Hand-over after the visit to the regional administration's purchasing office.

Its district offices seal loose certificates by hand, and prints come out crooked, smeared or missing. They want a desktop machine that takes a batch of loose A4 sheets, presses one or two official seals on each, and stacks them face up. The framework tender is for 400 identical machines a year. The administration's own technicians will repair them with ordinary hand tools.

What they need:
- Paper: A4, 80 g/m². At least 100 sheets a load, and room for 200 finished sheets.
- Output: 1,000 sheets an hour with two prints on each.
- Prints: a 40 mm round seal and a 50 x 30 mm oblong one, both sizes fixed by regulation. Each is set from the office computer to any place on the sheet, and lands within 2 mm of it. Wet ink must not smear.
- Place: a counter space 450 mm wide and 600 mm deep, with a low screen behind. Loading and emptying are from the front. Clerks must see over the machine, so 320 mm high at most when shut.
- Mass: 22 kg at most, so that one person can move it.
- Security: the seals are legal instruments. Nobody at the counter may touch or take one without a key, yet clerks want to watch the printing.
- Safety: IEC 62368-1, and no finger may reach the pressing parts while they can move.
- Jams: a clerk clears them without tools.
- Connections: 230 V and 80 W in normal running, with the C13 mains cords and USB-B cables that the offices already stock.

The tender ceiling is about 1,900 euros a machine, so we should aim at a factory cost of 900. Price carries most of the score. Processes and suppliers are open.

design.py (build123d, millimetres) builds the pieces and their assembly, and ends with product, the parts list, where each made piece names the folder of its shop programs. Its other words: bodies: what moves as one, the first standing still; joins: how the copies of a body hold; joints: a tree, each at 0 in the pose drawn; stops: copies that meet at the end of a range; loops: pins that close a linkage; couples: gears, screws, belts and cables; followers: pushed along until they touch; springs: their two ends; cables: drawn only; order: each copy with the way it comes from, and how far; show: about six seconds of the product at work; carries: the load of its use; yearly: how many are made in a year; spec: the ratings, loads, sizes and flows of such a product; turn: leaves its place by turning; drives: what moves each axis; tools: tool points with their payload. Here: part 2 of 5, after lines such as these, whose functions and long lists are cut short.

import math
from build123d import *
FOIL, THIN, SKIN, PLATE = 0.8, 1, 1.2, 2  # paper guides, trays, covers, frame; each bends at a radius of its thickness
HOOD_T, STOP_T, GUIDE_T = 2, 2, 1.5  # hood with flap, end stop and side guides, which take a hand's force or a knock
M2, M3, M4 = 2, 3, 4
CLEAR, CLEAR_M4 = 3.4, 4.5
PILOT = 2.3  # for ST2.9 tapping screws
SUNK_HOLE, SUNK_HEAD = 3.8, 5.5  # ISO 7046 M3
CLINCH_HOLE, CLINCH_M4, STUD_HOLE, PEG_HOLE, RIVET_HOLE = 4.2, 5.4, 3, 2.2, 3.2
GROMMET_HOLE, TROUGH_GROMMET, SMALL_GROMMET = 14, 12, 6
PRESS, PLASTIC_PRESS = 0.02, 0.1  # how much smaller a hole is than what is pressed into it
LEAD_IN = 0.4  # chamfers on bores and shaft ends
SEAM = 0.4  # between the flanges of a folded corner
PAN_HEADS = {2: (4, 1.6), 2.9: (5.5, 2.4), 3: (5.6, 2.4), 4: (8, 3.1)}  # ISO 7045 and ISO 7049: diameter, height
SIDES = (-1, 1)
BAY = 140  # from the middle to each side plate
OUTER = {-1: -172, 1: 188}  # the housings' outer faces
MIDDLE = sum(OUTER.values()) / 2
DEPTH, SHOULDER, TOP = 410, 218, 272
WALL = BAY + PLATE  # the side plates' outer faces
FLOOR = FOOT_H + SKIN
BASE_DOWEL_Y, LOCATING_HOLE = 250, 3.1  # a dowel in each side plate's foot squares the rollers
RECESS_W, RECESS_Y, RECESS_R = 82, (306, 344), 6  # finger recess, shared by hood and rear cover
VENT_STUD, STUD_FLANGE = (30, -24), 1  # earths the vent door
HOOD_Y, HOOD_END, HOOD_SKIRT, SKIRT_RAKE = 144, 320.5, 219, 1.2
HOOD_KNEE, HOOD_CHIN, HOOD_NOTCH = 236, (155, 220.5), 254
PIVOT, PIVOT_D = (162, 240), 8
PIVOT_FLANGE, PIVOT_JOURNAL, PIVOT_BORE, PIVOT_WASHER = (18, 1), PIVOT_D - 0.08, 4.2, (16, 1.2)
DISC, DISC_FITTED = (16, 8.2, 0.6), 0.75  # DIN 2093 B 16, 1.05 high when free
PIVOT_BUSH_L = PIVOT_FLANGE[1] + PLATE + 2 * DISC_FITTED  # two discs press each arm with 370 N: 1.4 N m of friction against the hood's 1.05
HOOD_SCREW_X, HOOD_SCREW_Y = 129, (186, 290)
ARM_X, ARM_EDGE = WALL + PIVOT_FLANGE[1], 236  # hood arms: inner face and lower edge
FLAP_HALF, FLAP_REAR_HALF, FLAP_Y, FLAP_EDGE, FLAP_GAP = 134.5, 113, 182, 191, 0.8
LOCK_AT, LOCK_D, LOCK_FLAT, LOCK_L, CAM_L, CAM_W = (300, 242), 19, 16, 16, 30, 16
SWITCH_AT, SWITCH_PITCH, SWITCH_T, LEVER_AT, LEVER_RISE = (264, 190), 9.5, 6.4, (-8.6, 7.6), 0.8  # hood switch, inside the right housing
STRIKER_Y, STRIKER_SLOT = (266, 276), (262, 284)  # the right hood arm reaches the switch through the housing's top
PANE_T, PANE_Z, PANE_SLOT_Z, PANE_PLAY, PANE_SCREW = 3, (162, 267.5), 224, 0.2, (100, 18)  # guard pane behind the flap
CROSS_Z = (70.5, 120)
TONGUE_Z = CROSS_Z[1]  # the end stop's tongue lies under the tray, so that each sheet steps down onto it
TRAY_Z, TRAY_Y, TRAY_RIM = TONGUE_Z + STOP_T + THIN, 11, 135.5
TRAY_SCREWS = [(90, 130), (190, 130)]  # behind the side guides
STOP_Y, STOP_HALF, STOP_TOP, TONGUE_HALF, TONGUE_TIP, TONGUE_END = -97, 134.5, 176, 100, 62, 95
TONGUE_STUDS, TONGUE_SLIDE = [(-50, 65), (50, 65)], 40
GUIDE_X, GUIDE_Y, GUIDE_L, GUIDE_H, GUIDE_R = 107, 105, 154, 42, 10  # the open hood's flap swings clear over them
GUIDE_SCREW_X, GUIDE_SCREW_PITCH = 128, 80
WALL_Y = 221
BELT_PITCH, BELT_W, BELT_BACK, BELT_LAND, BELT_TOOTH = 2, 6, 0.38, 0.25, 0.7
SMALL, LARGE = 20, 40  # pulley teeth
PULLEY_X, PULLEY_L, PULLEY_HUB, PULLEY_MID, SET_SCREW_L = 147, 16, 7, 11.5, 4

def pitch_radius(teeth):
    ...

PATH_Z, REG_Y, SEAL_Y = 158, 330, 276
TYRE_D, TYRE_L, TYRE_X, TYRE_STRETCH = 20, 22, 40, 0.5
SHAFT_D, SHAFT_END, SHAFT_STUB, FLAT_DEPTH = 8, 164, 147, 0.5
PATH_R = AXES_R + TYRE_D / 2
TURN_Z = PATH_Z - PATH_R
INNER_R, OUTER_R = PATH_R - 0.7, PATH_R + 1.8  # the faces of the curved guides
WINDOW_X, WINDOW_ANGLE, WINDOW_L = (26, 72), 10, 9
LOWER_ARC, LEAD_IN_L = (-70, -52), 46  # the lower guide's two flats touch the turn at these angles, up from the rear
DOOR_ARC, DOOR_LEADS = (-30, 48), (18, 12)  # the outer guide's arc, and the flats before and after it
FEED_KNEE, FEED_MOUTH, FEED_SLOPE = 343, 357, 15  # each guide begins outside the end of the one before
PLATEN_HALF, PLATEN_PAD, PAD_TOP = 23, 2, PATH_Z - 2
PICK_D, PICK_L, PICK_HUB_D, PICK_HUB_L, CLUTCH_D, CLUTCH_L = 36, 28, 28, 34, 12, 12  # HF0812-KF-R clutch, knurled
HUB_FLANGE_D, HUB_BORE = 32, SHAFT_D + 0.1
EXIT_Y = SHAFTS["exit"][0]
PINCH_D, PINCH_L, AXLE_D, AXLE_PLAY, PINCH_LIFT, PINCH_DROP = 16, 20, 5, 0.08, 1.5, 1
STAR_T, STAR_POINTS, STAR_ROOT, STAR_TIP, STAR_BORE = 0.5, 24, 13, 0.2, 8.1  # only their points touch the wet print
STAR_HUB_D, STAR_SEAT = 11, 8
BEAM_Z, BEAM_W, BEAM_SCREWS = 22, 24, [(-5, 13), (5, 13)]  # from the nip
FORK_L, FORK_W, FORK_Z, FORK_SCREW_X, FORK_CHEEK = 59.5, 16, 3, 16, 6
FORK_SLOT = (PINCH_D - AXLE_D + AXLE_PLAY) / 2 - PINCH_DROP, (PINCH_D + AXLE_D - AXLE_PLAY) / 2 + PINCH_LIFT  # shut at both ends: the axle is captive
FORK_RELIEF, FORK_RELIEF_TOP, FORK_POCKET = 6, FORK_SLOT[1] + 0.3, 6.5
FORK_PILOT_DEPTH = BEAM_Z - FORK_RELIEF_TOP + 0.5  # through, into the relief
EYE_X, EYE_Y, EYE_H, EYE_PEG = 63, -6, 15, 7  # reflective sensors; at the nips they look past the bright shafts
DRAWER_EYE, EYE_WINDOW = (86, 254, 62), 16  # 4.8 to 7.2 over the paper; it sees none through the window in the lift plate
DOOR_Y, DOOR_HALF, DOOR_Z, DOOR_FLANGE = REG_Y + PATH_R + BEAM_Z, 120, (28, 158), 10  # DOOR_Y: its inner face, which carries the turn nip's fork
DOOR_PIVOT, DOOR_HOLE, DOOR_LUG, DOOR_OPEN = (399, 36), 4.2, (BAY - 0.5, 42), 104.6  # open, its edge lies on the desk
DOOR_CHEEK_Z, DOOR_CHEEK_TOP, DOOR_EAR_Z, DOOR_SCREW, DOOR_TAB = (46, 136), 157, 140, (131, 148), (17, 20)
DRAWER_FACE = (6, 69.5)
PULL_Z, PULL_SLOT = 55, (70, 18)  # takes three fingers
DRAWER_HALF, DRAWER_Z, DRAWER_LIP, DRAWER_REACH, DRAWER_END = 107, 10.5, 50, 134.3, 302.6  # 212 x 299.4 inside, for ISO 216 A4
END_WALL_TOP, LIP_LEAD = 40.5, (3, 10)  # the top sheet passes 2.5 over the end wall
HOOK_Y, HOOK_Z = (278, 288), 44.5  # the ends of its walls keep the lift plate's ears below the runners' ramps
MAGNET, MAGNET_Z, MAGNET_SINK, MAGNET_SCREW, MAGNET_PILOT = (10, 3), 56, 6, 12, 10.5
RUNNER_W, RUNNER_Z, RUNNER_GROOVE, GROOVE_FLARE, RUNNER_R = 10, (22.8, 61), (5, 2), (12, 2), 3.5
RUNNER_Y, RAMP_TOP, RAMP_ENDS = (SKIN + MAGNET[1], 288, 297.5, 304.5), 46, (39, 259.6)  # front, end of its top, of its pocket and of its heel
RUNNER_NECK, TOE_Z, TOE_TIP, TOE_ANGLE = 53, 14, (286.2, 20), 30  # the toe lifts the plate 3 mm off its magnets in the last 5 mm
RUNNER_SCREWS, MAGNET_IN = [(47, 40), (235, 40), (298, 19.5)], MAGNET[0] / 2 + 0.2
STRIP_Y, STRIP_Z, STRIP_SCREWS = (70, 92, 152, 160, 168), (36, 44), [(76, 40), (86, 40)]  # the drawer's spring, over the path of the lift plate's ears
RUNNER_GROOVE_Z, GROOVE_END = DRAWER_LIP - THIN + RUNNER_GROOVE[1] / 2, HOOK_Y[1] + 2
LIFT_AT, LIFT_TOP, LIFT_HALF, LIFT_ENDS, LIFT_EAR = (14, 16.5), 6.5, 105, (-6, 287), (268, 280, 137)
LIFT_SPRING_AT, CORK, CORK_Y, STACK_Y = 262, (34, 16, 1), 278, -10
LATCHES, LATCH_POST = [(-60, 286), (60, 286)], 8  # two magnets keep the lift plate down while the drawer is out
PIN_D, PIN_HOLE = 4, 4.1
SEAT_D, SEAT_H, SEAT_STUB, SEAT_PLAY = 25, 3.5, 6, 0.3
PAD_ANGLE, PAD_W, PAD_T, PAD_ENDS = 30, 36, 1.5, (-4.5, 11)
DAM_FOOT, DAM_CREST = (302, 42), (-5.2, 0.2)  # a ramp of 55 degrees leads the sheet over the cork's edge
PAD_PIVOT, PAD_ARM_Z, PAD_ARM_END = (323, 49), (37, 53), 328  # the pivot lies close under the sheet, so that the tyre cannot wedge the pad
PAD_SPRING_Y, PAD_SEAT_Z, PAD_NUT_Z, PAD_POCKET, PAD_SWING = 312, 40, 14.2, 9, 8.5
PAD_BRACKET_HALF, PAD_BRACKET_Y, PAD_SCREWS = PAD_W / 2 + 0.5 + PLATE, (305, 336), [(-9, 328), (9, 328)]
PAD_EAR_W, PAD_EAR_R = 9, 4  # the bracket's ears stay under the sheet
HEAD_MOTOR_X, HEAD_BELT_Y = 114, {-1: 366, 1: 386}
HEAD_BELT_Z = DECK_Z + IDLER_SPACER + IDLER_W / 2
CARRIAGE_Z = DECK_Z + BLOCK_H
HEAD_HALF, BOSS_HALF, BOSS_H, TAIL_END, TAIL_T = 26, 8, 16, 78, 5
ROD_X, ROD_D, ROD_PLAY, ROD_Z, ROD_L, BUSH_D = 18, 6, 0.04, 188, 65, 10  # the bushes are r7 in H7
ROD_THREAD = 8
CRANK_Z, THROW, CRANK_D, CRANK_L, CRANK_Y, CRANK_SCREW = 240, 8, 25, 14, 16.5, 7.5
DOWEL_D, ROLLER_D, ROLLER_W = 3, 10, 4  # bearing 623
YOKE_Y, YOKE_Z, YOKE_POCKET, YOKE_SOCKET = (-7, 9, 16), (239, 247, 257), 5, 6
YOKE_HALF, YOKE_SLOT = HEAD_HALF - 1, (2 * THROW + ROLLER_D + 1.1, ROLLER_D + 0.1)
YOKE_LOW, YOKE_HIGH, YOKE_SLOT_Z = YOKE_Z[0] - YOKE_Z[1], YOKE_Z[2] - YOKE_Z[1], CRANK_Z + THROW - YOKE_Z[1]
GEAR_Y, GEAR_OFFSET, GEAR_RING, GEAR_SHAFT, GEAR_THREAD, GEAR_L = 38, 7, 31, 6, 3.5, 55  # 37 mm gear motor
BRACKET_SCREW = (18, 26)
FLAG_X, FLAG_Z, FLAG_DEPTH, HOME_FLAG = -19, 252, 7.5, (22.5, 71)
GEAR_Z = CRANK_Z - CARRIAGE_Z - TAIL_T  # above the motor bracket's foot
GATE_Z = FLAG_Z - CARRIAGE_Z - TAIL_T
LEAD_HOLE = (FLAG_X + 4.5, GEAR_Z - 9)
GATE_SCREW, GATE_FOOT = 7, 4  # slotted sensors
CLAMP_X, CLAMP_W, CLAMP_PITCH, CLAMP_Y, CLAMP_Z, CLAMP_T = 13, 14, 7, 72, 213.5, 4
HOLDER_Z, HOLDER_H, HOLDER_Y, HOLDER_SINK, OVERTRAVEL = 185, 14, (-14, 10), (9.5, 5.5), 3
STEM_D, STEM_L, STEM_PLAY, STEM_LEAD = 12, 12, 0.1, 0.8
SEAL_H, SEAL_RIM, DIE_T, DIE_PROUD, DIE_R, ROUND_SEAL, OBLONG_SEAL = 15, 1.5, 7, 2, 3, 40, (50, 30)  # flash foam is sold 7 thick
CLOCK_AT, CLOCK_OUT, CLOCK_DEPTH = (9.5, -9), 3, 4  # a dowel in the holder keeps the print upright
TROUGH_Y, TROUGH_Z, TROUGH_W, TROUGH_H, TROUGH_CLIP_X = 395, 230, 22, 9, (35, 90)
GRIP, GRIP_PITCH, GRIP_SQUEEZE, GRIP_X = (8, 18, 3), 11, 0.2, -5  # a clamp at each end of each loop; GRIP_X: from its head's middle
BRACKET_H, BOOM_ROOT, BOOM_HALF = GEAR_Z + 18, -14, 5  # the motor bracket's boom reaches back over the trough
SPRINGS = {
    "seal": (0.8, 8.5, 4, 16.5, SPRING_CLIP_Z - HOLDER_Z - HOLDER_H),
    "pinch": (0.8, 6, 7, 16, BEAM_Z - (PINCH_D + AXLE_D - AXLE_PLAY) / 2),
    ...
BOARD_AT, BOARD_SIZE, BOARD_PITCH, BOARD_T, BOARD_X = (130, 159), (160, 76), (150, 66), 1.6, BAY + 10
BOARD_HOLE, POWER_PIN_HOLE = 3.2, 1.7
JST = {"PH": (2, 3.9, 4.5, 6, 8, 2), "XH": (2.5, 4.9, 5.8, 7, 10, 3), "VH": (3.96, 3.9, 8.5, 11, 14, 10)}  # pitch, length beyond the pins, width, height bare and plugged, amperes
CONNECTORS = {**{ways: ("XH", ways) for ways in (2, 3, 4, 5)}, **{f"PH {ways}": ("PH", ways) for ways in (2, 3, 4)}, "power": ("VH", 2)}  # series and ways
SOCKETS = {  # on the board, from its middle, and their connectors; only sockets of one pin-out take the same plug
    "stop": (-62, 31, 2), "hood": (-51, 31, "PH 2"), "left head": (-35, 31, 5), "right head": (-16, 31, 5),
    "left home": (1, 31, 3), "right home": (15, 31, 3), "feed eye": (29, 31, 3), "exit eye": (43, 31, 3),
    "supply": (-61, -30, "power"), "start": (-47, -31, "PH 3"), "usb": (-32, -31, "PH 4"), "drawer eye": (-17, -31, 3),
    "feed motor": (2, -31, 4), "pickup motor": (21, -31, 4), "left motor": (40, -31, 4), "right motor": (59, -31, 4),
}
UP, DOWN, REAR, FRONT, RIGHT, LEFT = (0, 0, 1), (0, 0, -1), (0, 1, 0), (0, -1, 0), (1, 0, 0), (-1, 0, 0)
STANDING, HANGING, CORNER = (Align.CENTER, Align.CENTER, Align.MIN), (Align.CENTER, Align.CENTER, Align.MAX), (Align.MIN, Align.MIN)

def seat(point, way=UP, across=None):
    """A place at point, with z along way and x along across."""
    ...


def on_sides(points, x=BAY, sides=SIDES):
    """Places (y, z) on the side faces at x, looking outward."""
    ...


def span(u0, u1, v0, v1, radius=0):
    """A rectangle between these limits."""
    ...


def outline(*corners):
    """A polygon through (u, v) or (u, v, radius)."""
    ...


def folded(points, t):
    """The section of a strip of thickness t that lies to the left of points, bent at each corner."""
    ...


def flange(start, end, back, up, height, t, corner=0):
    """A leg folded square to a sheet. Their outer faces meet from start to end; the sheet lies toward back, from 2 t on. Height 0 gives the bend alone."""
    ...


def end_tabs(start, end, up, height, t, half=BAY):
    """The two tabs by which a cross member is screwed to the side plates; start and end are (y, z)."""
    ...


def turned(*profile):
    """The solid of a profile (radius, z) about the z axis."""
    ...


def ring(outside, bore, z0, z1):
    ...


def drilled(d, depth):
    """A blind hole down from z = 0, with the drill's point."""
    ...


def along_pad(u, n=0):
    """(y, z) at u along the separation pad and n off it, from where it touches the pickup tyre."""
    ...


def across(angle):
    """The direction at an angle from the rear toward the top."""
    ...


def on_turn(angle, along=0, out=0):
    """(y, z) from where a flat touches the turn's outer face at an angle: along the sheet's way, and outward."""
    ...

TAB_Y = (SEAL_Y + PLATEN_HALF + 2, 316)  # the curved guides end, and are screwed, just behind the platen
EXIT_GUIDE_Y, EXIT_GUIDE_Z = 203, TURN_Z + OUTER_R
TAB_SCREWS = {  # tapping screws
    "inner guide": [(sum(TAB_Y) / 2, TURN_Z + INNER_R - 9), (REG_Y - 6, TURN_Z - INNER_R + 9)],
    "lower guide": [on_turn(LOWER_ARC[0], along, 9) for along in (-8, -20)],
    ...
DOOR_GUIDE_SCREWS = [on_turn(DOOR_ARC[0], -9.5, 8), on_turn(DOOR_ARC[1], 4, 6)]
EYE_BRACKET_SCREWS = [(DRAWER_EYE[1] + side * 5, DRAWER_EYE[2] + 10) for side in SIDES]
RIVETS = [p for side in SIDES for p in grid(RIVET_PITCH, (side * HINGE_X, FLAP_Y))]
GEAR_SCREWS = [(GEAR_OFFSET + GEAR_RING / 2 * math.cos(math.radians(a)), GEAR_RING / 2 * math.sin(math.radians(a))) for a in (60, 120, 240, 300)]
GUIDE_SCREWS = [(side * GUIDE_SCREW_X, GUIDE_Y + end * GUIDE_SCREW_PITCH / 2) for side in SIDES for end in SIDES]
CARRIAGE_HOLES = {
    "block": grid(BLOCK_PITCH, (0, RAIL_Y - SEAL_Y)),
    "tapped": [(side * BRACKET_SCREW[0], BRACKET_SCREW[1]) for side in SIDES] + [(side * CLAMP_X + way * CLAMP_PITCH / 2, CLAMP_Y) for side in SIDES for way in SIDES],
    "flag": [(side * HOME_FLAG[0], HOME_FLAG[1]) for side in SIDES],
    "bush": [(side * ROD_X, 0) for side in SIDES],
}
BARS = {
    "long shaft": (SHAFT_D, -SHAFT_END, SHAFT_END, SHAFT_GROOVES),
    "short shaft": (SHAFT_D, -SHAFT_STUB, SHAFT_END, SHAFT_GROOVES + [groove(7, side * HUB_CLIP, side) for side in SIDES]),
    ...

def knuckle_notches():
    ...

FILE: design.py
def make_hood():
    """The locked cover over the seals. Its bevelled chins swing clear of the housings."""
    bend, seam = 2 * HOOD_T, FLAP_Y + FLAP_GAP / 2
    mouth, throat, root = FLAP_HALF + FLAP_GAP, FLAP_REAR_HALF + FLAP_GAP, HOOD_Y + bend
    with BuildPart() as hood:
        with BuildSketch(Plane.XY.offset(TOP)):
            add(span(OUTER[-1] + bend, OUTER[1] - bend, root, HOOD_END - bend))
            add(outline((-mouth, root), (mouth, root), (throat, seam, 4), (-throat, seam, 4)), mode=Mode.SUBTRACT)
            add(span(MIDDLE - RECESS_W / 2, MIDDLE + RECESS_W / 2, *RECESS_Y, RECESS_R), mode=Mode.SUBTRACT)
            add(knuckle_notches(), mode=Mode.SUBTRACT)
            with Locations(*[(side * HOOD_SCREW_X, y) for side in SIDES for y in HOOD_SCREW_Y]):
                Circle(CLEAR_M4 / 2, mode=Mode.SUBTRACT)
            with Locations(*[p for p in RIVETS if p[1] > FLAP_Y]):
                Circle(RIVET_HOLE / 2, mode=Mode.SUBTRACT)
        extrude(amount=-HOOD_T)
        for side, x in OUTER.items():
            add(flange((side * mouth, HOOD_Y, TOP), (x - side * (bend + SEAM), HOOD_Y, TOP), REAR, DOWN, TOP - HOOD_NOTCH, HOOD_T))
            with BuildSketch(Plane.YZ.offset(side * (WALL + 0.7))):
                add(folded([(HOOD_Y, TOP - bend), (HOOD_Y, HOOD_KNEE), HOOD_CHIN], HOOD_T))
            extrude(amount=x - side * (WALL + 0.7 + HOOD_T + SEAM))
            add(flange((x, root + SEAM, TOP), (x, HOOD_END - bend - SEAM, TOP), (-side, 0, 0), DOWN, 0, HOOD_T))
            add(flange((MIDDLE + side * (RECESS_W / 2 + HOOD_T), HOOD_END, TOP), (x - side * (bend + SEAM), HOOD_END, TOP), FRONT, DOWN, 11, HOOD_T))  # stiffens its rear edge
            with BuildSketch(Plane.YZ.offset(x)):
                add(outline((HOOD_Y, TOP - bend), (HOOD_Y, HOOD_KNEE, bend), (HOOD_CHIN[0] + 1, HOOD_SKIRT, 8), (HOOD_END - SKIRT_RAKE, HOOD_SKIRT, 2), (HOOD_END, TOP - bend)))
                if side > 0:
                    add(Pos(*LOCK_AT) * (Circle((LOCK_D + 0.2) / 2, mode=Mode.PRIVATE) & span(-LOCK_D, LOCK_D, -LOCK_FLAT / 2 - 0.1, LOCK_FLAT / 2 + 0.1)), mode=Mode.SUBTRACT)
            extrude(amount=-side * HOOD_T)
    return hood.part


def make_flap():
    bend, seam = 2 * HOOD_T, FLAP_Y - FLAP_GAP / 2
    with BuildPart() as flap:
        with BuildSketch(Plane.XY.offset(TOP)):
            add(outline((-FLAP_HALF, HOOD_Y + bend), (FLAP_HALF, HOOD_Y + bend), (FLAP_REAR_HALF, seam, 3), (-FLAP_REAR_HALF, seam, 3)))
            add(knuckle_notches(), mode=Mode.SUBTRACT)
            with Locations(*[p for p in RIVETS if p[1] < FLAP_Y]):
                Circle(RIVET_HOLE / 2, mode=Mode.SUBTRACT)
        extrude(amount=-HOOD_T)
        add(flange((-FLAP_HALF, HOOD_Y, TOP), (FLAP_HALF, HOOD_Y, TOP), REAR, DOWN, TOP - FLAP_EDGE, HOOD_T, corner=5))
    return flap.part


def hood_arm(side):
    """Pivots on the side plate's ear."""
    x, top, front, rear = side * (ARM_X + PLATE), TOP - HOOD_T, PIVOT[0] - 11, HOOD_SCREW_Y[1] + 10
    (y0, y1), tip = STRIKER_Y, SWITCH_AT[1] + LEVER_AT[1] + LEVER_RISE
    striker = [(y0, ARM_EDGE, 3), (y0, tip, 2), (y1, tip, 2), (y1, ARM_EDGE, 3)] if side > 0 else []
    with BuildPart() as arm:
        with BuildSketch(Plane.YZ.offset(x)):
            add(outline(
                (front, top - 2 * PLATE), (front, PIVOT[1] - 11, 9), (PIVOT[0] + 12, PIVOT[1] - 11, 5), (PIVOT[0] + 22, ARM_EDGE, 5),
                *striker, (rear - 16, ARM_EDGE, 3), (rear - 14, SHOULDER, 2), (rear, SHOULDER, 2), (rear, top - 2 * PLATE),
            ))
            with Locations(PIVOT):
                Circle(PIVOT_D / 2, mode=Mode.SUBTRACT)
        extrude(amount=-side * PLATE)
        add(flange((x, front + 4, top), (x, rear, top), DOWN, (-side, 0, 0), 26, PLATE, corner=3))
        with Locations(*[(side * HOOD_SCREW_X, y, top) for y in HOOD_SCREW_Y]):
            Hole(M4 / 2, PLATE)
    return arm.part


def make_left_hood_arm():
    return hood_arm(-1)


def make_right_hood_arm():
    return hood_arm(1)


def make_pivot_bush():
    with BuildPart() as bush:
        Cylinder(PIVOT_JOURNAL / 2, PIVOT_BUSH_L, align=STANDING)
        chamfer(bush.edges().sort_by(Axis.Z)[-1], 0.3)
        Cylinder(PIVOT_FLANGE[0] / 2, PIVOT_FLANGE[1], align=STANDING)
        Hole(PIVOT_BORE / 2)
    return bush.part


# ================================================================ output tray
def make_crosspiece():
    low, high = CROSS_Z
    with BuildPart() as piece:
        with BuildSketch(Plane.YZ):
            add(folded([(TRAY_Y - SEAM, high), (0, high), (0, low), (TRAY_Y - SEAM, low)], THIN))
        extrude(amount=BAY - 2 * THIN, both=True)
        add(end_tabs((0, low + 2.5), (0, high - 2.5), REAR, 19, THIN))
        with Locations(*on_sides(TAB_SCREWS["crosspiece"])):
            Hole(PILOT / 2, THIN)
    return piece.part


def make_tray():
    under, rear = TRAY_Z - THIN, WALL_Y - SEAM
    with BuildPart() as tray:
        with BuildSketch(Plane.XY.offset(under)):
            add(span(2 * THIN - BAY, BAY - 2 * THIN, TRAY_Y, rear))
            with Locations(*TONGUE_STUDS):  # flush studs for the end stop
                Circle(STUD_HOLE / 2, mode=Mode.SUBTRACT)
            with Locations(*GUIDE_SCREWS):
                Circle(CLINCH_HOLE / 2, mode=Mode.SUBTRACT)
        extrude(amount=THIN)
        for side in SIDES:
            add(flange((side * BAY, TRAY_Y + 1, under), (side * BAY, rear - 1, under), (-side, 0, 0), UP, TRAY_RIM - under, THIN, corner=4))
        with Locations(*on_sides(TRAY_SCREWS)):
            Hole(CLEAR / 2, THIN)
    return tray.part


def make_end_stop():
    root = STOP_Y + 2 * STOP_T
    with BuildPart() as stop:
        with BuildSketch(Plane.XY.offset(TONGUE_Z)):  # the tongue lies on the crosspiece and is set to the paper's length
            add(outline((-TONGUE_HALF, root), (TONGUE_HALF, root), (TONGUE_TIP, TONGUE_END, 8), (-TONGUE_TIP, TONGUE_END, 8)))
            with Locations(*TONGUE_STUDS):
                SlotCenterToCenter(TONGUE_SLIDE, CLEAR, rotation=90, mode=Mode.SUBTRACT)
        extrude(amount=STOP_T)
        add(flange((-TONGUE_HALF, STOP_Y, TONGUE_Z), (TONGUE_HALF, STOP_Y, TONGUE_Z), REAR, UP, 0, STOP_T))
        with BuildSketch(Plane.XZ.offset(-STOP_Y)):
            add(span(-STOP_HALF, STOP_HALF, TONGUE_Z + 2 * STOP_T, STOP_TOP, 1.5))
        extrude(amount=-STOP_T)
    return stop.part


def make_side_guide():
    """Its origin is at the foot of the face that the paper meets. The slotted foot is."""
    with BuildPart() as guide:
        with BuildSketch():
            add(outline((2 * GUIDE_T, -GUIDE_L / 2), (27, -GUIDE_L / 2, 4), (27, GUIDE_L / 2, 4), (2 * GUIDE_T, GUIDE_L / 2)))
            with Locations((GUIDE_SCREW_X - GUIDE_X - 2.5, 0)), GridLocations(1, GUIDE_SCREW_PITCH, 1, 2):
                SlotCenterToCenter(6, CLEAR, mode=Mode.SUBTRACT)
        extrude(amount=GUIDE_T)
        add(flange((0, -GUIDE_L / 2, 0), (0, GUIDE_L / 2, 0), RIGHT, UP, GUIDE_H, GUIDE_T, corner=GUIDE_R))
    return guide.part


def make_exit_wall():
    """Closes the tray at the rear; the exit tyres stand through it and sweep each sheet's tail down."""
    top, low = PAD_TOP - 1, 111
    with BuildPart() as wall:
        with BuildSketch(Plane.YZ):
            add(folded([(SEAL_Y - PLATEN_HALF - 1, top), (WALL_Y, top), (WALL_Y, low)], THIN))
        extrude(amount=BAY - 2 * THIN, both=True)
        with BuildSketch(Plane.XZ.offset(-WALL_Y)):
            for side in SIDES:
                add(span(side * WINDOW_X[0], side * WINDOW_X[1], top - 15, top + 5, 2))
        extrude(amount=-40, mode=Mode.SUBTRACT)
        add(end_tabs((WALL_Y, low + 1), (WALL_Y, 137), REAR, 17, THIN))
        with Locations(*on_sides(TAB_SCREWS["exit wall"])):
            Hole(PILOT / 2, THIN)
    return wall.part


# ================================================================ paper path
def sector(inside, outside, start, end):
    """Part of a ring about the middle of the U-turn, between two angles up from the rear."""
    with BuildSketch() as face:
        with BuildLine():
            arcs = [CenterArc((REG_Y, TURN_Z), r, start, end - start) for r in (inside, outside)]
            Line(arcs[0] @ 0, arcs[1] @ 0)
            Line(arcs[0] @ 1, arcs[1] @ 1)
        make_face()
    return face.sketch


def roller_windows():
    """What the turn and registration rollers need cut from a curved guide."""
    with BuildPart() as windows:
        for side in SIDES:
            with BuildSketch(Plane.YZ.offset(side * WINDOW_X[0])):
                add(sector(PATH_R - 5, PATH_R + 5, -WINDOW_ANGLE, WINDOW_ANGLE))
                add(sector(PATH_R - 5, PATH_R + 5, 90 - WINDOW_ANGLE, 90))
                add(span(REG_Y - WINDOW_L, REG_Y, PATH_Z - 5, PATH_Z + 5))
            extrude(amount=side * (WINDOW_X[1] - WINDOW_X[0]))
    return windows.part


def make_inner_guide():
    top, under = TURN_Z + INNER_R, TURN_Z - INNER_R
    with BuildPart() as guide:
        with BuildSketch(Plane.YZ):
            add(sector(INNER_R - FOIL, INNER_R, -90, 90))
            add(span(TAB_Y[0], REG_Y, top - FOIL, top))
            add(span(REG_Y - 12, REG_Y, under, under + FOIL))
        extrude(amount=BAY - 2 * FOIL, both=True)
        add(roller_windows(), mode=Mode.SUBTRACT)
        add(end_tabs((TAB_Y[0], top), (TAB_Y[1], top), DOWN, 14, FOIL))
        add(end_tabs((REG_Y - 12, under), (REG_Y - 1, under), UP, 14, FOIL))
        with Locations(*on_sides(TAB_SCREWS["inner guide"])):
            Hole(PILOT / 2, FOIL)
    return guide.part


def make_lower_guide():
    """Leads the sheet from the drawer up to the jam door."""
    first, second = LOWER_ARC
    knee = on_turn(first, OUTER_R * math.tan(math.radians(second - first) / 2))
    with BuildPart() as guide:
        with BuildSketch(Plane.YZ):
            add(folded([on_turn(second, 2), knee, on_turn(first, -LEAD_IN_L)], FOIL))
        extrude(amount=BAY - 2 * FOIL, both=True)
        with BuildSketch(Plane.YZ):  # notch for the separation pad
            add(outline(on_turn(first, -12, -1), on_turn(first, -LEAD_IN_L - 1, -1), on_turn(first, -LEAD_IN_L - 1, 2), on_turn(first, -12, 2)))
        extrude(amount=PAD_BRACKET_HALF + 6, both=True, mode=Mode.SUBTRACT)
        add(end_tabs(on_turn(first, -2), on_turn(first, -26), across(first), 14, FOIL))
        with Locations(*on_sides(TAB_SCREWS["lower guide"])):
            Hole(PILOT / 2, FOIL)
    return guide.part


def make_outer_guide():
    """The outside of the turn; it opens with the jam door."""
    half = DOOR_HALF - THIN
    with BuildPart() as guide:
        with BuildSketch(Plane.YZ):
            add(sector(OUTER_R, OUTER_R + FOIL, *DOOR_ARC))
            for way, angle, length in zip(SIDES, DOOR_ARC, DOOR_LEADS):
                add(outline(on_turn(angle), on_turn(angle, way * length), on_turn(angle, way * length, FOIL), on_turn(angle, 0, FOIL)))
        extrude(amount=half - 2 * FOIL, both=True)
        add(roller_windows(), mode=Mode.SUBTRACT)
        for way, angle, length in zip(SIDES, DOOR_ARC, DOOR_LEADS):
            add(end_tabs(on_turn(angle, way * 0.5), on_turn(angle, way * length), across(angle), 13, FOIL, half))
        with Locations((0, REG_Y, DOOR_CHEEK_TOP)):  # the upper tabs swing past the head motors
            Box(2 * BAY, 4 * OUTER_R, 20, align=STANDING, mode=Mode.SUBTRACT)
        with Locations(*on_sides(DOOR_GUIDE_SCREWS, half)):
            Hole(PILOT / 2, FOIL)
    return guide.part


def make_jam_door():
    """Carries the outer guide and the turn nip's pinch rollers, and folds down to the rear."""
    (low, high), (reach, lug_top), bend = DOOR_Z, DOOR_LUG, 2 * THIN
    face, root = DOOR_Y + THIN, DOOR_Y - THIN
    with BuildPart() as door:
        with BuildSketch(Plane.XZ.offset(-face)):
            add(span(bend + 1 - DOOR_HALF, DOOR_HALF - bend - 1, low + bend, high - bend))
            add(span(bend - DOOR_HALF, DOOR_HALF - bend, *DOOR_CHEEK_Z))
            add(span(bend - reach, reach - bend, low + bend, lug_top))
            add(span(bend - BAY, BAY - bend, DOOR_EAR_Z, high - bend, 3))  # the ears that its thumb screws clamp
            with Locations(*[(side * x, z) for side in SIDES for x, z in (DOOR_SCREW, (FORK_SCREW_X, TURN_Z))]):
                Circle(CLEAR / 2, mode=Mode.SUBTRACT)
        extrude(amount=THIN)
        add(flange((4 - DOOR_HALF, face, high), (DOOR_HALF - 4, face, high), DOWN, FRONT, DOOR_FLANGE, THIN, corner=2))
        add(flange((bend + SEAM - reach, face, low), (reach - bend - SEAM, face, low), UP, FRONT, DOOR_FLANGE, THIN, corner=2))
        for side in SIDES:
            inward = (-side, 0, 0)
            add(flange((side * reach, face, low + bend + SEAM), (side * reach, face, lug_top), inward, FRONT, 11, THIN, corner=4))
            add(flange((side * DOOR_HALF, face, DOOR_CHEEK_Z[0]), (side * DOOR_HALF, face, DOOR_CHEEK_Z[1]), inward, FRONT, 0, THIN))
            with BuildSketch(Plane.YZ.offset(side * DOOR_HALF)):
                add(outline(
                    (root, DOOR_CHEEK_Z[0]), (root, DOOR_CHEEK_Z[1]), (380, DOOR_CHEEK_Z[1], 2), (380, DOOR_CHEEK_TOP, 3), (361, DOOR_CHEEK_TOP, 2),
                    (361, TURN_Z), (372, TURN_Z), (372, 62, 3), (390, DOOR_CHEEK_Z[0], 3),
                ))
                with Locations((REG_Y, TURN_Z)):
                    Circle(OUTER_R + 1.5, mode=Mode.SUBTRACT)
                with Locations(*DOOR_GUIDE_SCREWS):
                    Circle(CLEAR / 2, mode=Mode.SUBTRACT)
            extrude(amount=-side * THIN)
        with Locations(*on_sides([DOOR_PIVOT], reach)):
            Hole(DOOR_HOLE / 2, THIN)
    return door.part


def make_door_rod():
    return round_bar("door rod")


def flat_windows(y):
    """What the rollers of a level nip need cut from the guide over them."""
    with BuildSketch(Plane.XY.offset(EXIT_GUIDE_Z)) as windows:
        for side in SIDES:
            add(span(side * WINDOW_X[0], side * WINDOW_X[1], y - WINDOW_L, y + WINDOW_L, 2))
    return windows.sketch


def make_feed_guide():
    """Takes the sheet over from the jam door, and leads it through the registration nip."""
    drop = (FEED_MOUTH - FEED_KNEE) * math.tan(math.radians(FEED_SLOPE))
    with BuildPart() as guide:
        with BuildSketch(Plane.YZ):
            add(folded([(TAB_Y[0], EXIT_GUIDE_Z), (FEED_KNEE, EXIT_GUIDE_Z), (FEED_MOUTH, EXIT_GUIDE_Z - drop)], FOIL))
        extrude(amount=BAY - 2 * FOIL, both=True)
        extrude(flat_windows(REG_Y), FOIL, mode=Mode.SUBTRACT)
        add(end_tabs((TAB_Y[0], EXIT_GUIDE_Z), (TAB_Y[1], EXIT_GUIDE_Z), UP, 23, FOIL))
        with Locations(*on_sides(TAB_SCREWS["feed guide"])):
            Hole(PILOT / 2, FOIL)
    return guide.part


def make_exit_guide():
    """Its lip leads the sheet into the exit nip, and holds it down when a seal lifts."""
    lip = SEAL_Y - PLATEN_HALF - 2
    with BuildPart() as guide:
        with BuildSketch(Plane.YZ):
            add(folded([(EXIT_GUIDE_Y, EXIT_GUIDE_Z), (lip - 7, EXIT_GUIDE_Z), (lip, EXIT_GUIDE_Z + 4)], FOIL))
        extrude(amount=BAY - 2 * FOIL, both=True)
        extrude(flat_windows(EXIT_Y), FOIL, mode=Mode.SUBTRACT)
        add(end_tabs((EXIT_GUIDE_Y, EXIT_GUIDE_Z), (EXIT_GUIDE_Y + 14, EXIT_GUIDE_Z), UP, 23, FOIL))
        with Locations(*on_sides(TAB_SCREWS["exit guide"])):
            Hole(PILOT / 2, FOIL)
    return guide.part


def round_bar(name):
    """One of BARS along z, with its grooves and chamfered ends."""
    d, start, end, grooves = BARS[name]
    with BuildPart() as bar:
        add(ring(d, 0, start, end))
        chamfer(bar.edges().filter_by(GeomType.CIRCLE), LEAD_IN)
        for root, z0, z1 in grooves:
            add(ring(d + 1, root, z0, z1), mode=Mode.SUBTRACT)
    return bar.part


def roller_shaft(name, driven_ends):
    with BuildPart() as shaft:
        add(round_bar(name))
        with BuildSketch(Plane.XZ):  # flats for the pulleys' set screws
            for end in driven_ends:
                add(span(SHAFT_D / 2 - FLAT_DEPTH, SHAFT_D, end * PULLEY_X, end * SHAFT_END))
        extrude(amount=SHAFT_D, both=True, mode=Mode.SUBTRACT)
    return shaft.part


def make_long_shaft():
    return roller_shaft("long shaft", SIDES)


def make_short_shaft():
    return roller_shaft("short shaft", [1])


def make_tyre():
    return ring(TYRE_D, SHAFT_D - TYRE_STRETCH, -TYRE_L / 2, TYRE_L / 2)


def make_pickup_tyre():
    return ring(PICK_D, PICK_HUB_D - 2 * TYRE_STRETCH, -PICK_L / 2, PICK_L / 2)


def make_pickup_hub():
    """Runs on the shaft, and takes the one-way clutch in its free end."""
    with BuildPart() as hub:
        Cylinder(PICK_HUB_D / 2, PICK_HUB_L)
        chamfer(hub.edges().sort_by(Axis.Z)[-1], 1)
        add(ring(HUB_FLANGE_D, 0, -PICK_HUB_L / 2, -PICK_L / 2))
        with Locations((0, 0, PICK_HUB_L / 2)):
            CounterBoreHole(HUB_BORE / 2, (CLUTCH_D - PLASTIC_PRESS) / 2, CLUTCH_L)
    return hub.part


def make_pinch_roller():
    with BuildPart() as roller:
        Cylinder(PINCH_D / 2, PINCH_L)
        chamfer(roller.edges().filter_by(GeomType.CIRCLE), LEAD_IN)
        Hole(AXLE_D / 2)
    return roller.part


def make_star_hub():
    """Holds a star wheel over the middle of an exit tyre, and stays clear of the paper."""
    with BuildPart() as hub:
        Cylinder(STAR_SEAT / 2, PINCH_L)
        add(ring(STAR_HUB_D, 0, -PINCH_L / 2, -STAR_T / 2))
        chamfer([hub.edges().sort_by(Axis.Z)[end] for end in (0, -1)], LEAD_IN)
        Hole(AXLE_D / 2)
    return hub.part


def make_star_wheel():
    """One point lies toward +x."""
    pitch = 360 / STAR_POINTS
    tooth = [Vector(PINCH_D / 2 + STAR_TIP, 0), Vector(STAR_ROOT / 2, 0).rotate(Axis.Z, pitch / 2)]
    with BuildPart() as star:
        with BuildSketch():
            add(outline(*[tuple(corner.rotate(Axis.Z, k * pitch))[:2] for k in range(STAR_POINTS) for corner in tooth]))
            Circle(PINCH_D / 2, mode=Mode.INTERSECT)
            Circle(STAR_BORE / 2, mode=Mode.SUBTRACT)
        extrude(amount=STAR_T)
    return star.part


def make_pinch_axle():
    return round_bar("pinch axle")


def fork_slot():
    with BuildSketch() as slot:
        with Locations((0, sum(FORK_SLOT) / 2)):
            SlotOverall(FORK_SLOT[1] - FORK_SLOT[0], AXLE_D, rotation=90)
    return slot.sketch


def fork_relief():
    return span(FORK_CHEEK - FORK_L / 2, FORK_L / 2 - FORK_CHEEK, -FORK_RELIEF / 2, FORK_RELIEF / 2, 2.5)


def make_pinch_fork():
    """Guides the axle of two pinch rollers in its two cheeks, and holds their one spring. Its origin is the nip."""
    with BuildPart() as fork:
        with BuildSketch(Plane.YZ):
            add(span(-FORK_W / 2, FORK_W / 2, FORK_Z, BEAM_Z))
            add(fork_slot(), mode=Mode.SUBTRACT)
        extrude(amount=FORK_L / 2, both=True)
        extrude(fork_relief(), FORK_RELIEF_TOP, mode=Mode.SUBTRACT)
        Hole(FORK_POCKET / 2)
        with Locations(*[(side * FORK_SCREW_X, 0, BEAM_Z) for side in SIDES]):
            Hole(PILOT / 2, FORK_PILOT_DEPTH)
    return fork.part


def make_pinch_beam():
    """Cross member over a level nip, with the seats of a paper sensor and of the guard pane. Its origin is the nip."""
    top, half = BEAM_Z + THIN, BEAM_W / 2
    with BuildPart() as beam:
        with BuildSketch(Plane.YZ):
            add(folded([(half, top - 8), (half, top), (-half, top), (-half, top - 8)], THIN))
        extrude(amount=BAY - 2 * THIN, both=True)
        add(end_tabs((2.5 - half, top), (half - 2.5, top), DOWN, 15, THIN))
        with Locations(*on_sides(BEAM_SCREWS), *[seat((side * PANE_SCREW[0], -half, PANE_SCREW[1]), FRONT) for side in SIDES]):
            Hole(PILOT / 2, THIN)
        with Locations(*[(side * FORK_SCREW_X, 0, top) for side in SIDES], (EYE_X, EYE_Y, top)):
            Hole(CLEAR / 2, THIN)
        with Locations((EYE_X + EYE_PEG, EYE_Y, top)):
            Hole(PEG_HOLE / 2, THIN)
    return beam.part


def make_eye_bracket():
    """Holds the sensor that looks down on the stack in the drawer."""
    x, y, z = DRAWER_EYE
    with BuildPart() as bracket:
        with BuildSketch(Plane.XY.offset(z)):
            add(outline((x - 8, y - 10, 4), (BAY - 2 * THIN, y - 10), (BAY - 2 * THIN, y + 10), (x - 8, y + 10, 4)))
            for offset, d in ((0, CLEAR), (EYE_PEG, PEG_HOLE)):
                with Locations((x + offset, y)):
                    Circle(d / 2, mode=Mode.SUBTRACT)
        extrude(amount=THIN)
        add(flange((BAY, y - 10, z), (BAY, y + 10, z), LEFT, UP, 16, THIN, corner=2))
        with Locations(*on_sides(EYE_BRACKET_SCREWS, sides=[1])):
            Hole(PILOT / 2, THIN)
    return bracket.part


# ================================================================ drawer and separation pad
def make_drawer_front():
    low, high = DRAWER_FACE
    half = BAY - 1
    with BuildPart() as front:
        with BuildSketch(Plane.XZ):
            add(outline((-half, high - 2 * SKIN), (-half, low, 2), (-43, low, 3), (-37, low + 5, 3), (37, low + 5, 3), (43, low, 3), (half, low, 2), (half, high - 2 * SKIN)))
            with Locations((0, PULL_Z)):
                SlotOverall(*PULL_SLOT, mode=Mode.SUBTRACT)
        extrude(amount=-SKIN)
        add(flange((-half, 0, high), (half, 0, high), DOWN, REAR, 9, SKIN, corner=2))
    return front.part

def make_drawer():
    """Its walls guide A4 paper, and its lips run in the runners."""
    front, rear, half = SKIN + 2 * THIN, DRAWER_END - 2 * THIN, DRAWER_HALF - 2 * THIN
    with BuildPart() as drawer:
        with BuildSketch(Plane.XY.offset(DRAWER_Z)):
            add(span(-half, half, front, rear))
            add(span(-80, 80, 35, 235, 12), mode=Mode.SUBTRACT)
            with Locations((0, LIFT_AT[0] + LIFT_SPRING_AT)):
                Circle(SEAT_STUB / 2, mode=Mode.SUBTRACT)
            with Locations(*LATCHES):
                Circle(CLINCH_HOLE / 2, mode=Mode.SUBTRACT)
        extrude(amount=THIN)
        wall = [(half - THIN, DRAWER_Z), (DRAWER_HALF, DRAWER_Z), (DRAWER_HALF, DRAWER_LIP - THIN), (DRAWER_REACH, DRAWER_LIP - THIN)]
        with BuildSketch(Plane.XZ.offset(-front - 1)):
            add(folded(wall, THIN))
            mirror(about=Plane.YZ)
        extrude(amount=front + 1 - HOOK_Y[1])
        with Locations(*[(side * DRAWER_HALF, HOOK_Y[0], HOOK_Z) for side in SIDES]):
            Box(4 * THIN, DRAWER_END - HOOK_Y[0], HOOK_Z, align=(Align.CENTER, Align.MIN, Align.MAX), mode=Mode.SUBTRACT)
        with BuildSketch(Plane.XY.offset(DRAWER_LIP)):  # the lips' lead-in
            add(outline((DRAWER_REACH, HOOK_Y[1]), (DRAWER_REACH - LIP_LEAD[0], HOOK_Y[1]), (DRAWER_REACH, HOOK_Y[1] - LIP_LEAD[1])))
            mirror(about=Plane.YZ)
        extrude(amount=THIN, dir=DOWN, mode=Mode.SUBTRACT)
        add(flange((1 - half, SKIN, DRAWER_Z), (half - 1, SKIN, DRAWER_Z), REAR, UP, DRAWER_LIP - DRAWER_Z, THIN, corner=3))
        add(flange((1 - half, DRAWER_END, DRAWER_Z), (half - 1, DRAWER_END, DRAWER_Z), FRONT, UP, END_WALL_TOP - DRAWER_Z, THIN, corner=3))
        with BuildSketch(Plane.XZ.offset(-SKIN)):  # notch behind the finger slot
            add(span(-PULL_SLOT[0] / 2, PULL_SLOT[0] / 2, PULL_Z - PULL_SLOT[1] / 2, DRAWER_FACE[1], 3))
        extrude(amount=-THIN, mode=Mode.SUBTRACT)
        with BuildSketch(Plane.XZ.offset(-DRAWER_END)):  # notch for the separation pad
            add(span(-PAD_W / 2 - 3, PAD_W / 2 + 3, 28, 60, 3))
        extrude(amount=THIN, mode=Mode.SUBTRACT)
        with Locations(*on_sides([LIFT_AT], DRAWER_HALF)):
            Hole(PIN_HOLE / 2, THIN)
    return drawer.part


def make_lift_plate():
    """Its ears run under the runners, which press it down onto two magnets as the drawer leaves. Its origin is on its pivot."""
    (front, rear), (ear0, ear1, reach), half = LIFT_ENDS, LIFT_EAR, LIFT_HALF - 2 * THIN
    with BuildPart() as plate:
        with BuildSketch(Plane.XY.offset(LIFT_TOP)):
            add(span(-half, half, front, rear - 2 * THIN))
            add(span(-reach, reach, ear0, ear1, 3))
            for side in SIDES:
                add(span(side * 15, side * 82, 25, 225, 12), mode=Mode.SUBTRACT)
            with Locations((0, LIFT_SPRING_AT)):
                Circle(SEAT_STUB / 2, mode=Mode.SUBTRACT)
            with Locations((DRAWER_EYE[0] + 2.5, DRAWER_EYE[1] - LIFT_AT[0])):
                Circle(EYE_WINDOW / 2, mode=Mode.SUBTRACT)
        extrude(amount=-THIN)
        for side in SIDES:
            add(flange((side * LIFT_HALF, front + 1, LIFT_TOP), (side * LIFT_HALF, ear0 - 4, LIFT_TOP), (-side, 0, 0), DOWN, 10, THIN, corner=3))
        add(flange((-half, rear, LIFT_TOP), (half, rear, LIFT_TOP), FRONT, DOWN, 8, THIN, corner=2))  # stiffens it between the ears
        with Locations(*on_sides([(0, 0)], LIFT_HALF)):
            Hole(PIN_HOLE / 2, THIN)
    return plate.part


def make_cork_patch():
    """Holds back the last sheet."""
    with BuildPart() as patch:
        with BuildSketch():
            RectangleRounded(*CORK[:2], 2)
        extrude(amount=CORK[2])
    return patch.part


def make_spring_seat():
    """Its stub places it on the sheet that it is bonded to."""
    with BuildPart() as cup:
        Cylinder(SEAT_D / 2, SEAT_H, align=STANDING)
        chamfer(cup.edges().sort_by(Axis.Z)[-1], 1)
        Cylinder((SEAT_STUB - SEAT_PLAY) / 2, THIN, align=HANGING)
    return cup.part


def make_lift_rod():
    return round_bar("lift rod")


def runner_outline():
    (front, top_end, pocket_end, rear), (low, high) = RUNNER_Y, RUNNER_Z
    toe_root = TOE_TIP[1] + (pocket_end - TOE_TIP[0]) * math.tan(math.radians(TOE_ANGLE))
    return outline(
        (front, high), (front, RAMP_TOP), (RAMP_ENDS[0], low), (RAMP_ENDS[1], low), (RAMP_ENDS[1] + RAMP_TOP - low, RAMP_TOP, RUNNER_R),
        (pocket_end, RAMP_TOP, RUNNER_R), (pocket_end, toe_root, RUNNER_R), TOE_TIP, (TOE_TIP[0], TOE_Z), (rear, TOE_Z),
        (rear, RUNNER_NECK), (top_end, RUNNER_NECK, RUNNER_R), (top_end, high),
    )


def runner(side):
    """Grooved for the drawer's lip. Its ramps press the lift plate's ear down, and its toe frees it as the drawer comes home."""
    front, (depth, width), (run, drop) = RUNNER_Y[0], RUNNER_GROOVE, GROOVE_FLARE
    ledge, r = RUNNER_GROOVE_Z - width / 2, PILOT / 2
    if side < 0:  # the drawer's spring holds its lip against this groove
        depth = DRAWER_REACH - BAY + RUNNER_W
    with BuildPart() as bar:
        with BuildSketch(Plane.YZ.offset(side * BAY)):
            add(runner_outline())
            with Locations(*RUNNER_SCREWS, *(STRIP_SCREWS if side > 0 else [])):
                Circle(r, mode=Mode.SUBTRACT)
        extrude(amount=-side * RUNNER_W)
        with BuildSketch(Plane.YZ.offset(side * (BAY - RUNNER_W))):
            add(outline((front, ledge - drop), (front + run, ledge), (GROOVE_END, ledge), (GROOVE_END, ledge + width), (front, ledge + width)))
            with Locations((GROOVE_END, RUNNER_GROOVE_Z)):
                Circle(width / 2)
        extrude(amount=side * depth, mode=Mode.SUBTRACT)
        with Locations(seat((side * (BAY - MAGNET_IN), front, MAGNET_Z), FRONT)):
            add(drilled(PILOT, MAGNET_PILOT), mode=Mode.SUBTRACT)
    return bar.part


def make_left_runner():
    return runner(-1)


def make_right_runner():
    return runner(1)


def make_drawer_spring():
    """A strip on the right runner that holds the drawer against the left one. Drawn as fitted; free, its crest stands 6 nearer the middle."""
    (start, knee, touch, leave, tip), (low, high) = STRIP_Y, STRIP_Z
    foot, crest = BAY - RUNNER_W, DRAWER_HALF + THIN
    with BuildPart() as strip:
        with BuildSketch(Plane.XY.offset(low)):
            add(folded([(foot, start), (foot, knee), (crest, touch), (crest, leave), (crest + 4, tip)], THIN))
        extrude(amount=high - low)
        with Locations(*[seat((foot - THIN, *p), LEFT) for p in STRIP_SCREWS]):
            Hole(CLEAR / 2, THIN)
    return strip.part


def pad_arm_outline():
    """Before the cork's seat is milled."""
    (low, high), crest = PAD_ARM_Z, along_pad(*DAM_CREST)
    shoulder = crest[0] + (high - crest[1]) / math.tan(math.radians(PAD_ANGLE))
    return [(DAM_FOOT[0], low), (PAD_ARM_END, low), (PAD_ARM_END, high), (shoulder, high), crest, DAM_FOOT]


def make_pad_arm():
    """The separation pad lies against a step behind its dam. It lies on its side, with y and z of the machine as its x and y."""
    first, last = PAD_ENDS[0], 2 * PAD_ENDS[1]
    with BuildPart() as arm:
        with BuildSketch():
            add(outline(*pad_arm_outline()))
            add(outline(along_pad(first, -PAD_T), along_pad(last, -PAD_T), along_pad(last, PAD_T), along_pad(first, PAD_T)), mode=Mode.SUBTRACT)
            with Locations(PAD_PIVOT):
                Circle(PIN_HOLE / 2, mode=Mode.SUBTRACT)
        extrude(amount=PAD_W / 2, both=True)
        with Locations(seat((PAD_SPRING_Y, PAD_ARM_Z[0], 0), FRONT)):
            Hole(PAD_POCKET / 2, PAD_SEAT_Z - PAD_ARM_Z[0])
    return arm.part


def make_separation_pad():
    """Wider than the pickup tyre. Cork grips a sheet less than the tyre does, and more than the next sheet."""
    with BuildPart() as pad:
        with BuildSketch():
            add(span(-PAD_W / 2, PAD_W / 2, *PAD_ENDS, 1))
        extrude(amount=-PAD_T)
    return pad.part


def make_pad_bracket():
    half = PAD_BRACKET_HALF
    with BuildPart() as bracket:
        with BuildSketch(Plane.XY.offset(FLOOR)):
            add(span(2 * PLATE - half, half - 2 * PLATE, *PAD_BRACKET_Y))
            for points, d in ((PAD_SCREWS, M3), ([(0, PAD_SPRING_Y)], M4)):
                with Locations(*points):
                    Circle(d / 2, mode=Mode.SUBTRACT)
        extrude(amount=PLATE)
        for side in SIDES:
            root = [(side * half, PAD_PIVOT[0] + way * PAD_EAR_W / 2, FLOOR) for way in SIDES]
            add(flange(*root, (-side, 0, 0), UP, PAD_PIVOT[1] + PAD_EAR_R - FLOOR, PLATE, corner=PAD_EAR_R))
        with Locations(*on_sides([PAD_PIVOT], half)):
            Hole(PIN_HOLE / 2, PLATE)
    return bracket.part


def make_pad_pin():
    return round_bar("pad pin")


# ================================================================ seal heads
def make_carriage():
    """Sits on the rail's block and guides the seal rods; one piece serves left and right."""
    with BuildPart() as carriage:
        with BuildSketch():
            add(span(-HEAD_HALF, HEAD_HALF, -BOSS_HALF, TAIL_END, 2))
        extrude(amount=BOSS_H)
        with BuildSketch(Plane.XY.offset(TAIL_T)):
            add(span(-HEAD_HALF, HEAD_HALF, BOSS_HALF, TAIL_END))
        extrude(amount=BOSS_H, mode=Mode.SUBTRACT)
        for name, d in (("block", CLEAR), ("tapped", M3), ("flag", DOWEL_D - PRESS), ("bush", BUSH_D)):
            with Locations(*CARRIAGE_HOLES[name]):
                Hole(d / 2)
        chamfer([e for e in carriage.edges().filter_by(GeomType.CIRCLE).group_by(Axis.Z)[-1] if e.radius > 4], LEAD_IN)
    return carriage.part


def make_motor_bracket():
    """Its boom carries the moving end of the head's ribbon."""
    face, lane, end = GEAR_Y - PLATE, TROUGH_Y - SEAL_Y, GRIP[1] / 2 + 1
    with BuildPart() as bracket:
        with BuildSketch():
            add(outline((-HEAD_HALF, GEAR_Y - 2 * PLATE), (-HEAD_HALF, 20, 2), (HEAD_HALF, 20, 2), (HEAD_HALF, GEAR_Y - 2 * PLATE)))
            with Locations(*[(side * BRACKET_SCREW[0], BRACKET_SCREW[1]) for side in SIDES]):
                Circle(CLEAR / 2, mode=Mode.SUBTRACT)
        extrude(amount=PLATE)
        add(flange((-HEAD_HALF, GEAR_Y, 0), (HEAD_HALF, GEAR_Y, 0), FRONT, UP, BRACKET_H, PLATE, corner=3))
        with BuildSketch(Plane.XZ.offset(-GEAR_Y)):
            add(span(-HEAD_HALF, BOOM_ROOT, BRACKET_H - 2 * PLATE, BRACKET_H))
            add(span(BOOM_ROOT, BOOM_ROOT + PLATE, BRACKET_H - 2 * PLATE - 1, BRACKET_H))  # bend relief
            for points, d in (
                ([(0, GEAR_Z)], 12.3),  # the gear motor's boss
                ([(x, GEAR_Z + z) for x, z in GEAR_SCREWS], CLEAR),
                ([(FLAG_X, GATE_Z)], PEG_HOLE),
                ([(FLAG_X, GATE_Z - GATE_SCREW)], M3),
                ([LEAD_HOLE], SMALL_GROMMET),
            ):
                with Locations(*points):
                    Circle(d / 2)
        extrude(amount=PLATE, mode=Mode.SUBTRACT)
        add(flange((-HEAD_HALF, face, BRACKET_H), (BOOM_ROOT, face, BRACKET_H), DOWN, REAR, 0, PLATE))
        with BuildSketch(Plane.XY.offset(BRACKET_H)):
            left, right, root = GRIP_X - BOOM_HALF, GRIP_X + BOOM_HALF, face + 2 * PLATE
            add(outline(
                (-HEAD_HALF, root), (-HEAD_HALF, root + 8), (left, lane - end), (left, lane + end, 2),
                (right, lane + end, 2), (right, lane - end), (BOOM_ROOT, root + 8), (BOOM_ROOT, root),
            ))
            with Locations((GRIP_X, lane)), GridLocations(1, GRIP_PITCH, 1, 2):
                Circle(M3 / 2, mode=Mode.SUBTRACT)
        extrude(amount=-PLATE)
    return bracket.part


def make_crank():
    """Its origin is on the face that carries the roller."""
    with BuildPart() as crank:
        Cylinder(CRANK_D / 2, CRANK_L, align=HANGING)
        Hole(GEAR_SHAFT / 2)
        chamfer(crank.edges().filter_by(GeomType.CIRCLE), LEAD_IN)
        with Locations((0, THROW, 0)):
            Hole((DOWEL_D - PRESS) / 2)
        with Locations(seat((CRANK_D / 2, 0, -CRANK_SCREW), RIGHT)):
            Hole(M4 / 2, CRANK_D / 2)
    return crank.part


def yoke_slot():
    with BuildSketch() as slot:
        with Locations((0, YOKE_SLOT_Z)):
            SlotOverall(*YOKE_SLOT)
    return slot.sketch


def make_yoke():
    """The crank's roller runs in its slot. Its origin is between the rods, on the underside of its bar."""
    front, step, rear = YOKE_Y
    with BuildPart() as yoke:
        with BuildSketch(Plane.YZ):
            add(outline((front, 0), (step, 0), (step, YOKE_LOW), (rear, YOKE_LOW), (rear, YOKE_HIGH), (front, YOKE_HIGH)))
        extrude(amount=YOKE_HALF, both=True)
        with BuildSketch(Plane.XZ.offset(-rear)):
            add(yoke_slot())
        extrude(amount=YOKE_POCKET, mode=Mode.SUBTRACT)
        with Locations(*[seat((side * ROD_X, 0, 0), DOWN) for side in SIDES]):
            CounterBoreHole(CLEAR / 2, ROD_D / 2, YOKE_SOCKET, YOKE_HIGH)
        with Locations(seat((FLAG_X, rear, FLAG_Z - YOKE_Z[1]), REAR)):
            Hole((DOWEL_D - PRESS) / 2, FLAG_DEPTH + 1)
    return yoke.part


def make_seal_rod():
    with BuildPart() as rod:
        add(round_bar("seal rod"))
        with Locations((0, 0, ROD_L)):
            Hole(M3 / 2, ROD_THREAD)
        with Locations((0, 0, ROD_L - ROD_THREAD)):
            Hole(1.25, 2)
    return rod.part


def make_seal_holder():
    """Rides on the rods against two springs; a thumb screw clamps the seal's stem, and a dowel clocks it."""
    with BuildPart() as holder:
        with BuildSketch():
            add(span(-YOKE_HALF, YOKE_HALF, *HOLDER_Y, 3))
            Circle(STEM_D / 2, mode=Mode.SUBTRACT)
            with Locations(CLOCK_AT):
                Circle((DOWEL_D - PRESS) / 2, mode=Mode.SUBTRACT)
        extrude(amount=HOLDER_H)
        chamfer([e for e in holder.edges().filter_by(GeomType.CIRCLE).group_by(Axis.Z)[0] if e.radius > 4], LEAD_IN)
        with Locations(*[seat((side * ROD_X, 0, 0), DOWN) for side in SIDES]):
            CounterBoreHole(ROD_D / 2, HOLDER_SINK[0] / 2, HOLDER_SINK[1], HOLDER_H)
        with Locations(seat((0, HOLDER_Y[0], HOLDER_H / 2), FRONT)):
            Hole(M3 / 2, -HOLDER_Y[0])
    return holder.part


def seal_face(size, rim=0):
    with BuildSketch() as face:
        if size == ROUND_SEAL:
            Circle(size / 2 + rim)
        else:
            RectangleRounded(size[0] + 2 * rim, size[1] + 2 * rim, DIE_R + rim)
    return face.sketch


def seal_body(size):
    """The machine's own low mount for a die; its origin is under its stem."""
    with BuildPart() as seal:
        extrude(seal_face(size, SEAL_RIM), DIE_PROUD - SEAL_H)
        Cylinder((STEM_D - STEM_PLAY) / 2, STEM_L, align=STANDING)
        chamfer(seal.edges().sort_by(Axis.Z)[-1], STEM_LEAD)
        with BuildSketch(Plane.XY.offset(-SEAL_H)):
            add(seal_face(size))
        extrude(amount=DIE_T, mode=Mode.SUBTRACT)
        with Locations(CLOCK_AT):
            add(drilled(LOCATING_HOLE, CLOCK_DEPTH), mode=Mode.SUBTRACT)
    return seal.part


def make_round_seal():
    return seal_body(ROUND_SEAL)


def make_oblong_seal():
    return seal_body(OBLONG_SEAL)


def belt_back(side):
    """How far behind the seal line the back of a head's belt runs."""
    return HEAD_BELT_Y[side] - pitch_radius(SMALL) - BELT_BACK - SEAL_Y


def belt_arm(side):
    """Reaches from the carriage's tail to its belt."""
    half, back, drop = CLAMP_W / 2, belt_back(side), CARRIAGE_Z + TAIL_T
    with BuildPart() as arm:
        with BuildSketch():
            add(outline((-half, back - 2 * PLATE), (-half, CLAMP_Y - 6, 2), (half, CLAMP_Y - 6, 2), (half, back - 2 * PLATE)))
            with Locations((0, CLAMP_Y)), GridLocations(CLAMP_PITCH, 1, 2, 1):
                Circle(CLEAR / 2, mode=Mode.SUBTRACT)
        extrude(amount=PLATE)
        add(flange((-half, back, PLATE), (half, back, PLATE), FRONT, DOWN, drop + PLATE - HEAD_BELT_Z + 4, PLATE, corner=1))
        with Locations(*[seat((way * CLAMP_PITCH / 2, back, CLAMP_Z - drop), REAR) for way in SIDES]):
            Hole(M3 / 2, PLATE)
    return arm.part


def make_short_belt_arm():
    return belt_arm(-1)


def make_long_belt_arm():
    return belt_arm(1)


def coil(name):
    wire, outside, _, _, fitted = SPRINGS[name]
    return ring(outside, outside - 2 * wire, 0, fitted)


def make_seal_spring():
    return coil("seal")


def make_pinch_spring():
    return coil("pinch")


def make_star_spring():
    return coil("star")


def make_pad_spring():
    return coil("pad")


def make_lift_spring():
    return coil("lift")


def socket_pins(name):
    """At the pitch of its JST series; the row lies half a millimetre off the socket's middle."""
    x, y, kind = SOCKETS[name]
    series, ways = CONNECTORS[kind]
    return [(x + JST[series][0] * (k - (ways - 1) / 2), y + 0.5) for k in range(ways)]


def make_control_board():
    with BuildPart() as board:
        with BuildSketch():
            RectangleRounded(*BOARD_SIZE, 2)
            with GridLocations(*BOARD_PITCH, 2, 2):
                Circle(BOARD_HOLE / 2, mode=Mode.SUBTRACT)
            with Locations(*socket_pins("supply")):
                Circle(POWER_PIN_HOLE / 2, mode=Mode.SUBTRACT)
        extrude(amount=BOARD_T)
    return board.part


# ================================================================ standard parts
def shank(d, length):
    return [(d / 2, 0.12 * d - length), (0.38 * d, -length), (0, -length)]


def cross_recess(d, top):
    with BuildPart() as recess:
        with BuildSketch(Plane.XY.offset(top)):
            Rectangle(d, d / 4)
            Rectangle(d / 4, d)
        extrude(amount=-0.4 * d)
    return recess.part


def hexagon(across_flats, z0, z1):
    with BuildPart() as prism:
        with BuildSketch(Plane.XY.offset(z0)):
            RegularPolygon(across_flats / 2, 6, major_radius=False)
        extrude(amount=z1 - z0)
    return prism.part


def make_pan_screw(d, length):
    head, height = PAN_HEADS[d]
    tip = [(d / 2, 0.8 * d - length), (0.3, -length), (0, -length)] if d == 2.9 else shank(d, length)
    with BuildPart() as screw:
        add(turned((0, height), (0.3 * head, height), (head / 2, 0.45 * height), (head / 2, 0), (d / 2, 0), *tip))
        add(cross_recess(d, height), mode=Mode.SUBTRACT)
    return screw.part


def make_sunk_screw(length):
    with BuildPart() as screw:
        add(turned((0, 0), (SUNK_HEAD / 2, 0), (M3 / 2, (M3 - SUNK_HEAD) / 2), *shank(M3, length)))
        add(cross_recess(M3, 0), mode=Mode.SUBTRACT)
    return screw.part


def make_cap_screw(length):
    with BuildPart() as screw:
        add(turned((0, 3), (2.5, 3), (2.75, 2.7), (2.75, 0), (M3 / 2, 0), *shank(M3, length)))
        add(hexagon(2.5, 1.4, 3), mode=Mode.SUBTRACT)
    return screw.part


def make_button_screw(length):
    with BuildPart() as screw:
        add(turned((0, 1.65), (1.3, 1.65), (2.6, 0.65), (2.85, 0.25), (2.85, 0), (M3 / 2, 0), *shank(M3, length)))
        add(hexagon(2, 0.5, 1.65), mode=Mode.SUBTRACT)
    return screw.part


def make_set_screw(d, length):
    with BuildPart() as screw:
        add(turned((0, 0), (d / 2, 0), *shank(d, length)))
        add(hexagon(d / 2, -length / 2, 0), mode=Mode.SUBTRACT)
    return screw.part


def make_thumb_screw(length):
    """DIN 464."""
    return turned((0, 7.5), (5.7, 7.5), (6, 7.2), (6, 5), (3, 5), (3, 0), (M3 / 2, 0), *shank(M3, length))


def make_nut(d, across_flats, height):
    with BuildPart() as nut:
        add(hexagon(across_flats, 0, height))
        Hole(d / 2)
    return nut.part


def make_knurled_nut():
    """DIN 466 M3."""
    return turned((M3 / 2, 0), (3, 0), (3, 3.9), (6, 3.9), (6, 6.9), (M3 / 2, 6.9))


def make_washer():
    return ring(PIVOT_WASHER[0], 4.3, 0, PIVOT_WASHER[1])


def make_disc_spring():
    """As fitted; its outer edge stands on z = 0."""
    outside, bore, thick = DISC
    return turned((outside / 2, 0), (outside / 2, thick), (bore / 2, DISC_FITTED), (bore / 2, DISC_FITTED - thick))


def make_weld_stud():
    """ISO 13918 PT, M4 x 8; its flange lies on z = 0."""
    return turned((0, 0), (2.75, 0), (2.75, STUD_FLANGE), (M4 / 2, STUD_FLANGE), (M4 / 2, 7.6), (1.6, 8), (0, 8))


def make_clinch_nut(d):
    shank_d, body, height = {M3: (CLINCH_HOLE, 6.3, 1.5), M4: (CLINCH_M4, 7.9, 2)}[d]
    return turned((d / 2, -0.9), (shank_d / 2, -0.9), (shank_d / 2, 0), (body / 2, 0), (body / 2, height), (d / 2, height))


def make_standoff(length):
    return ring(CLINCH_HOLE, M3, 0, length)
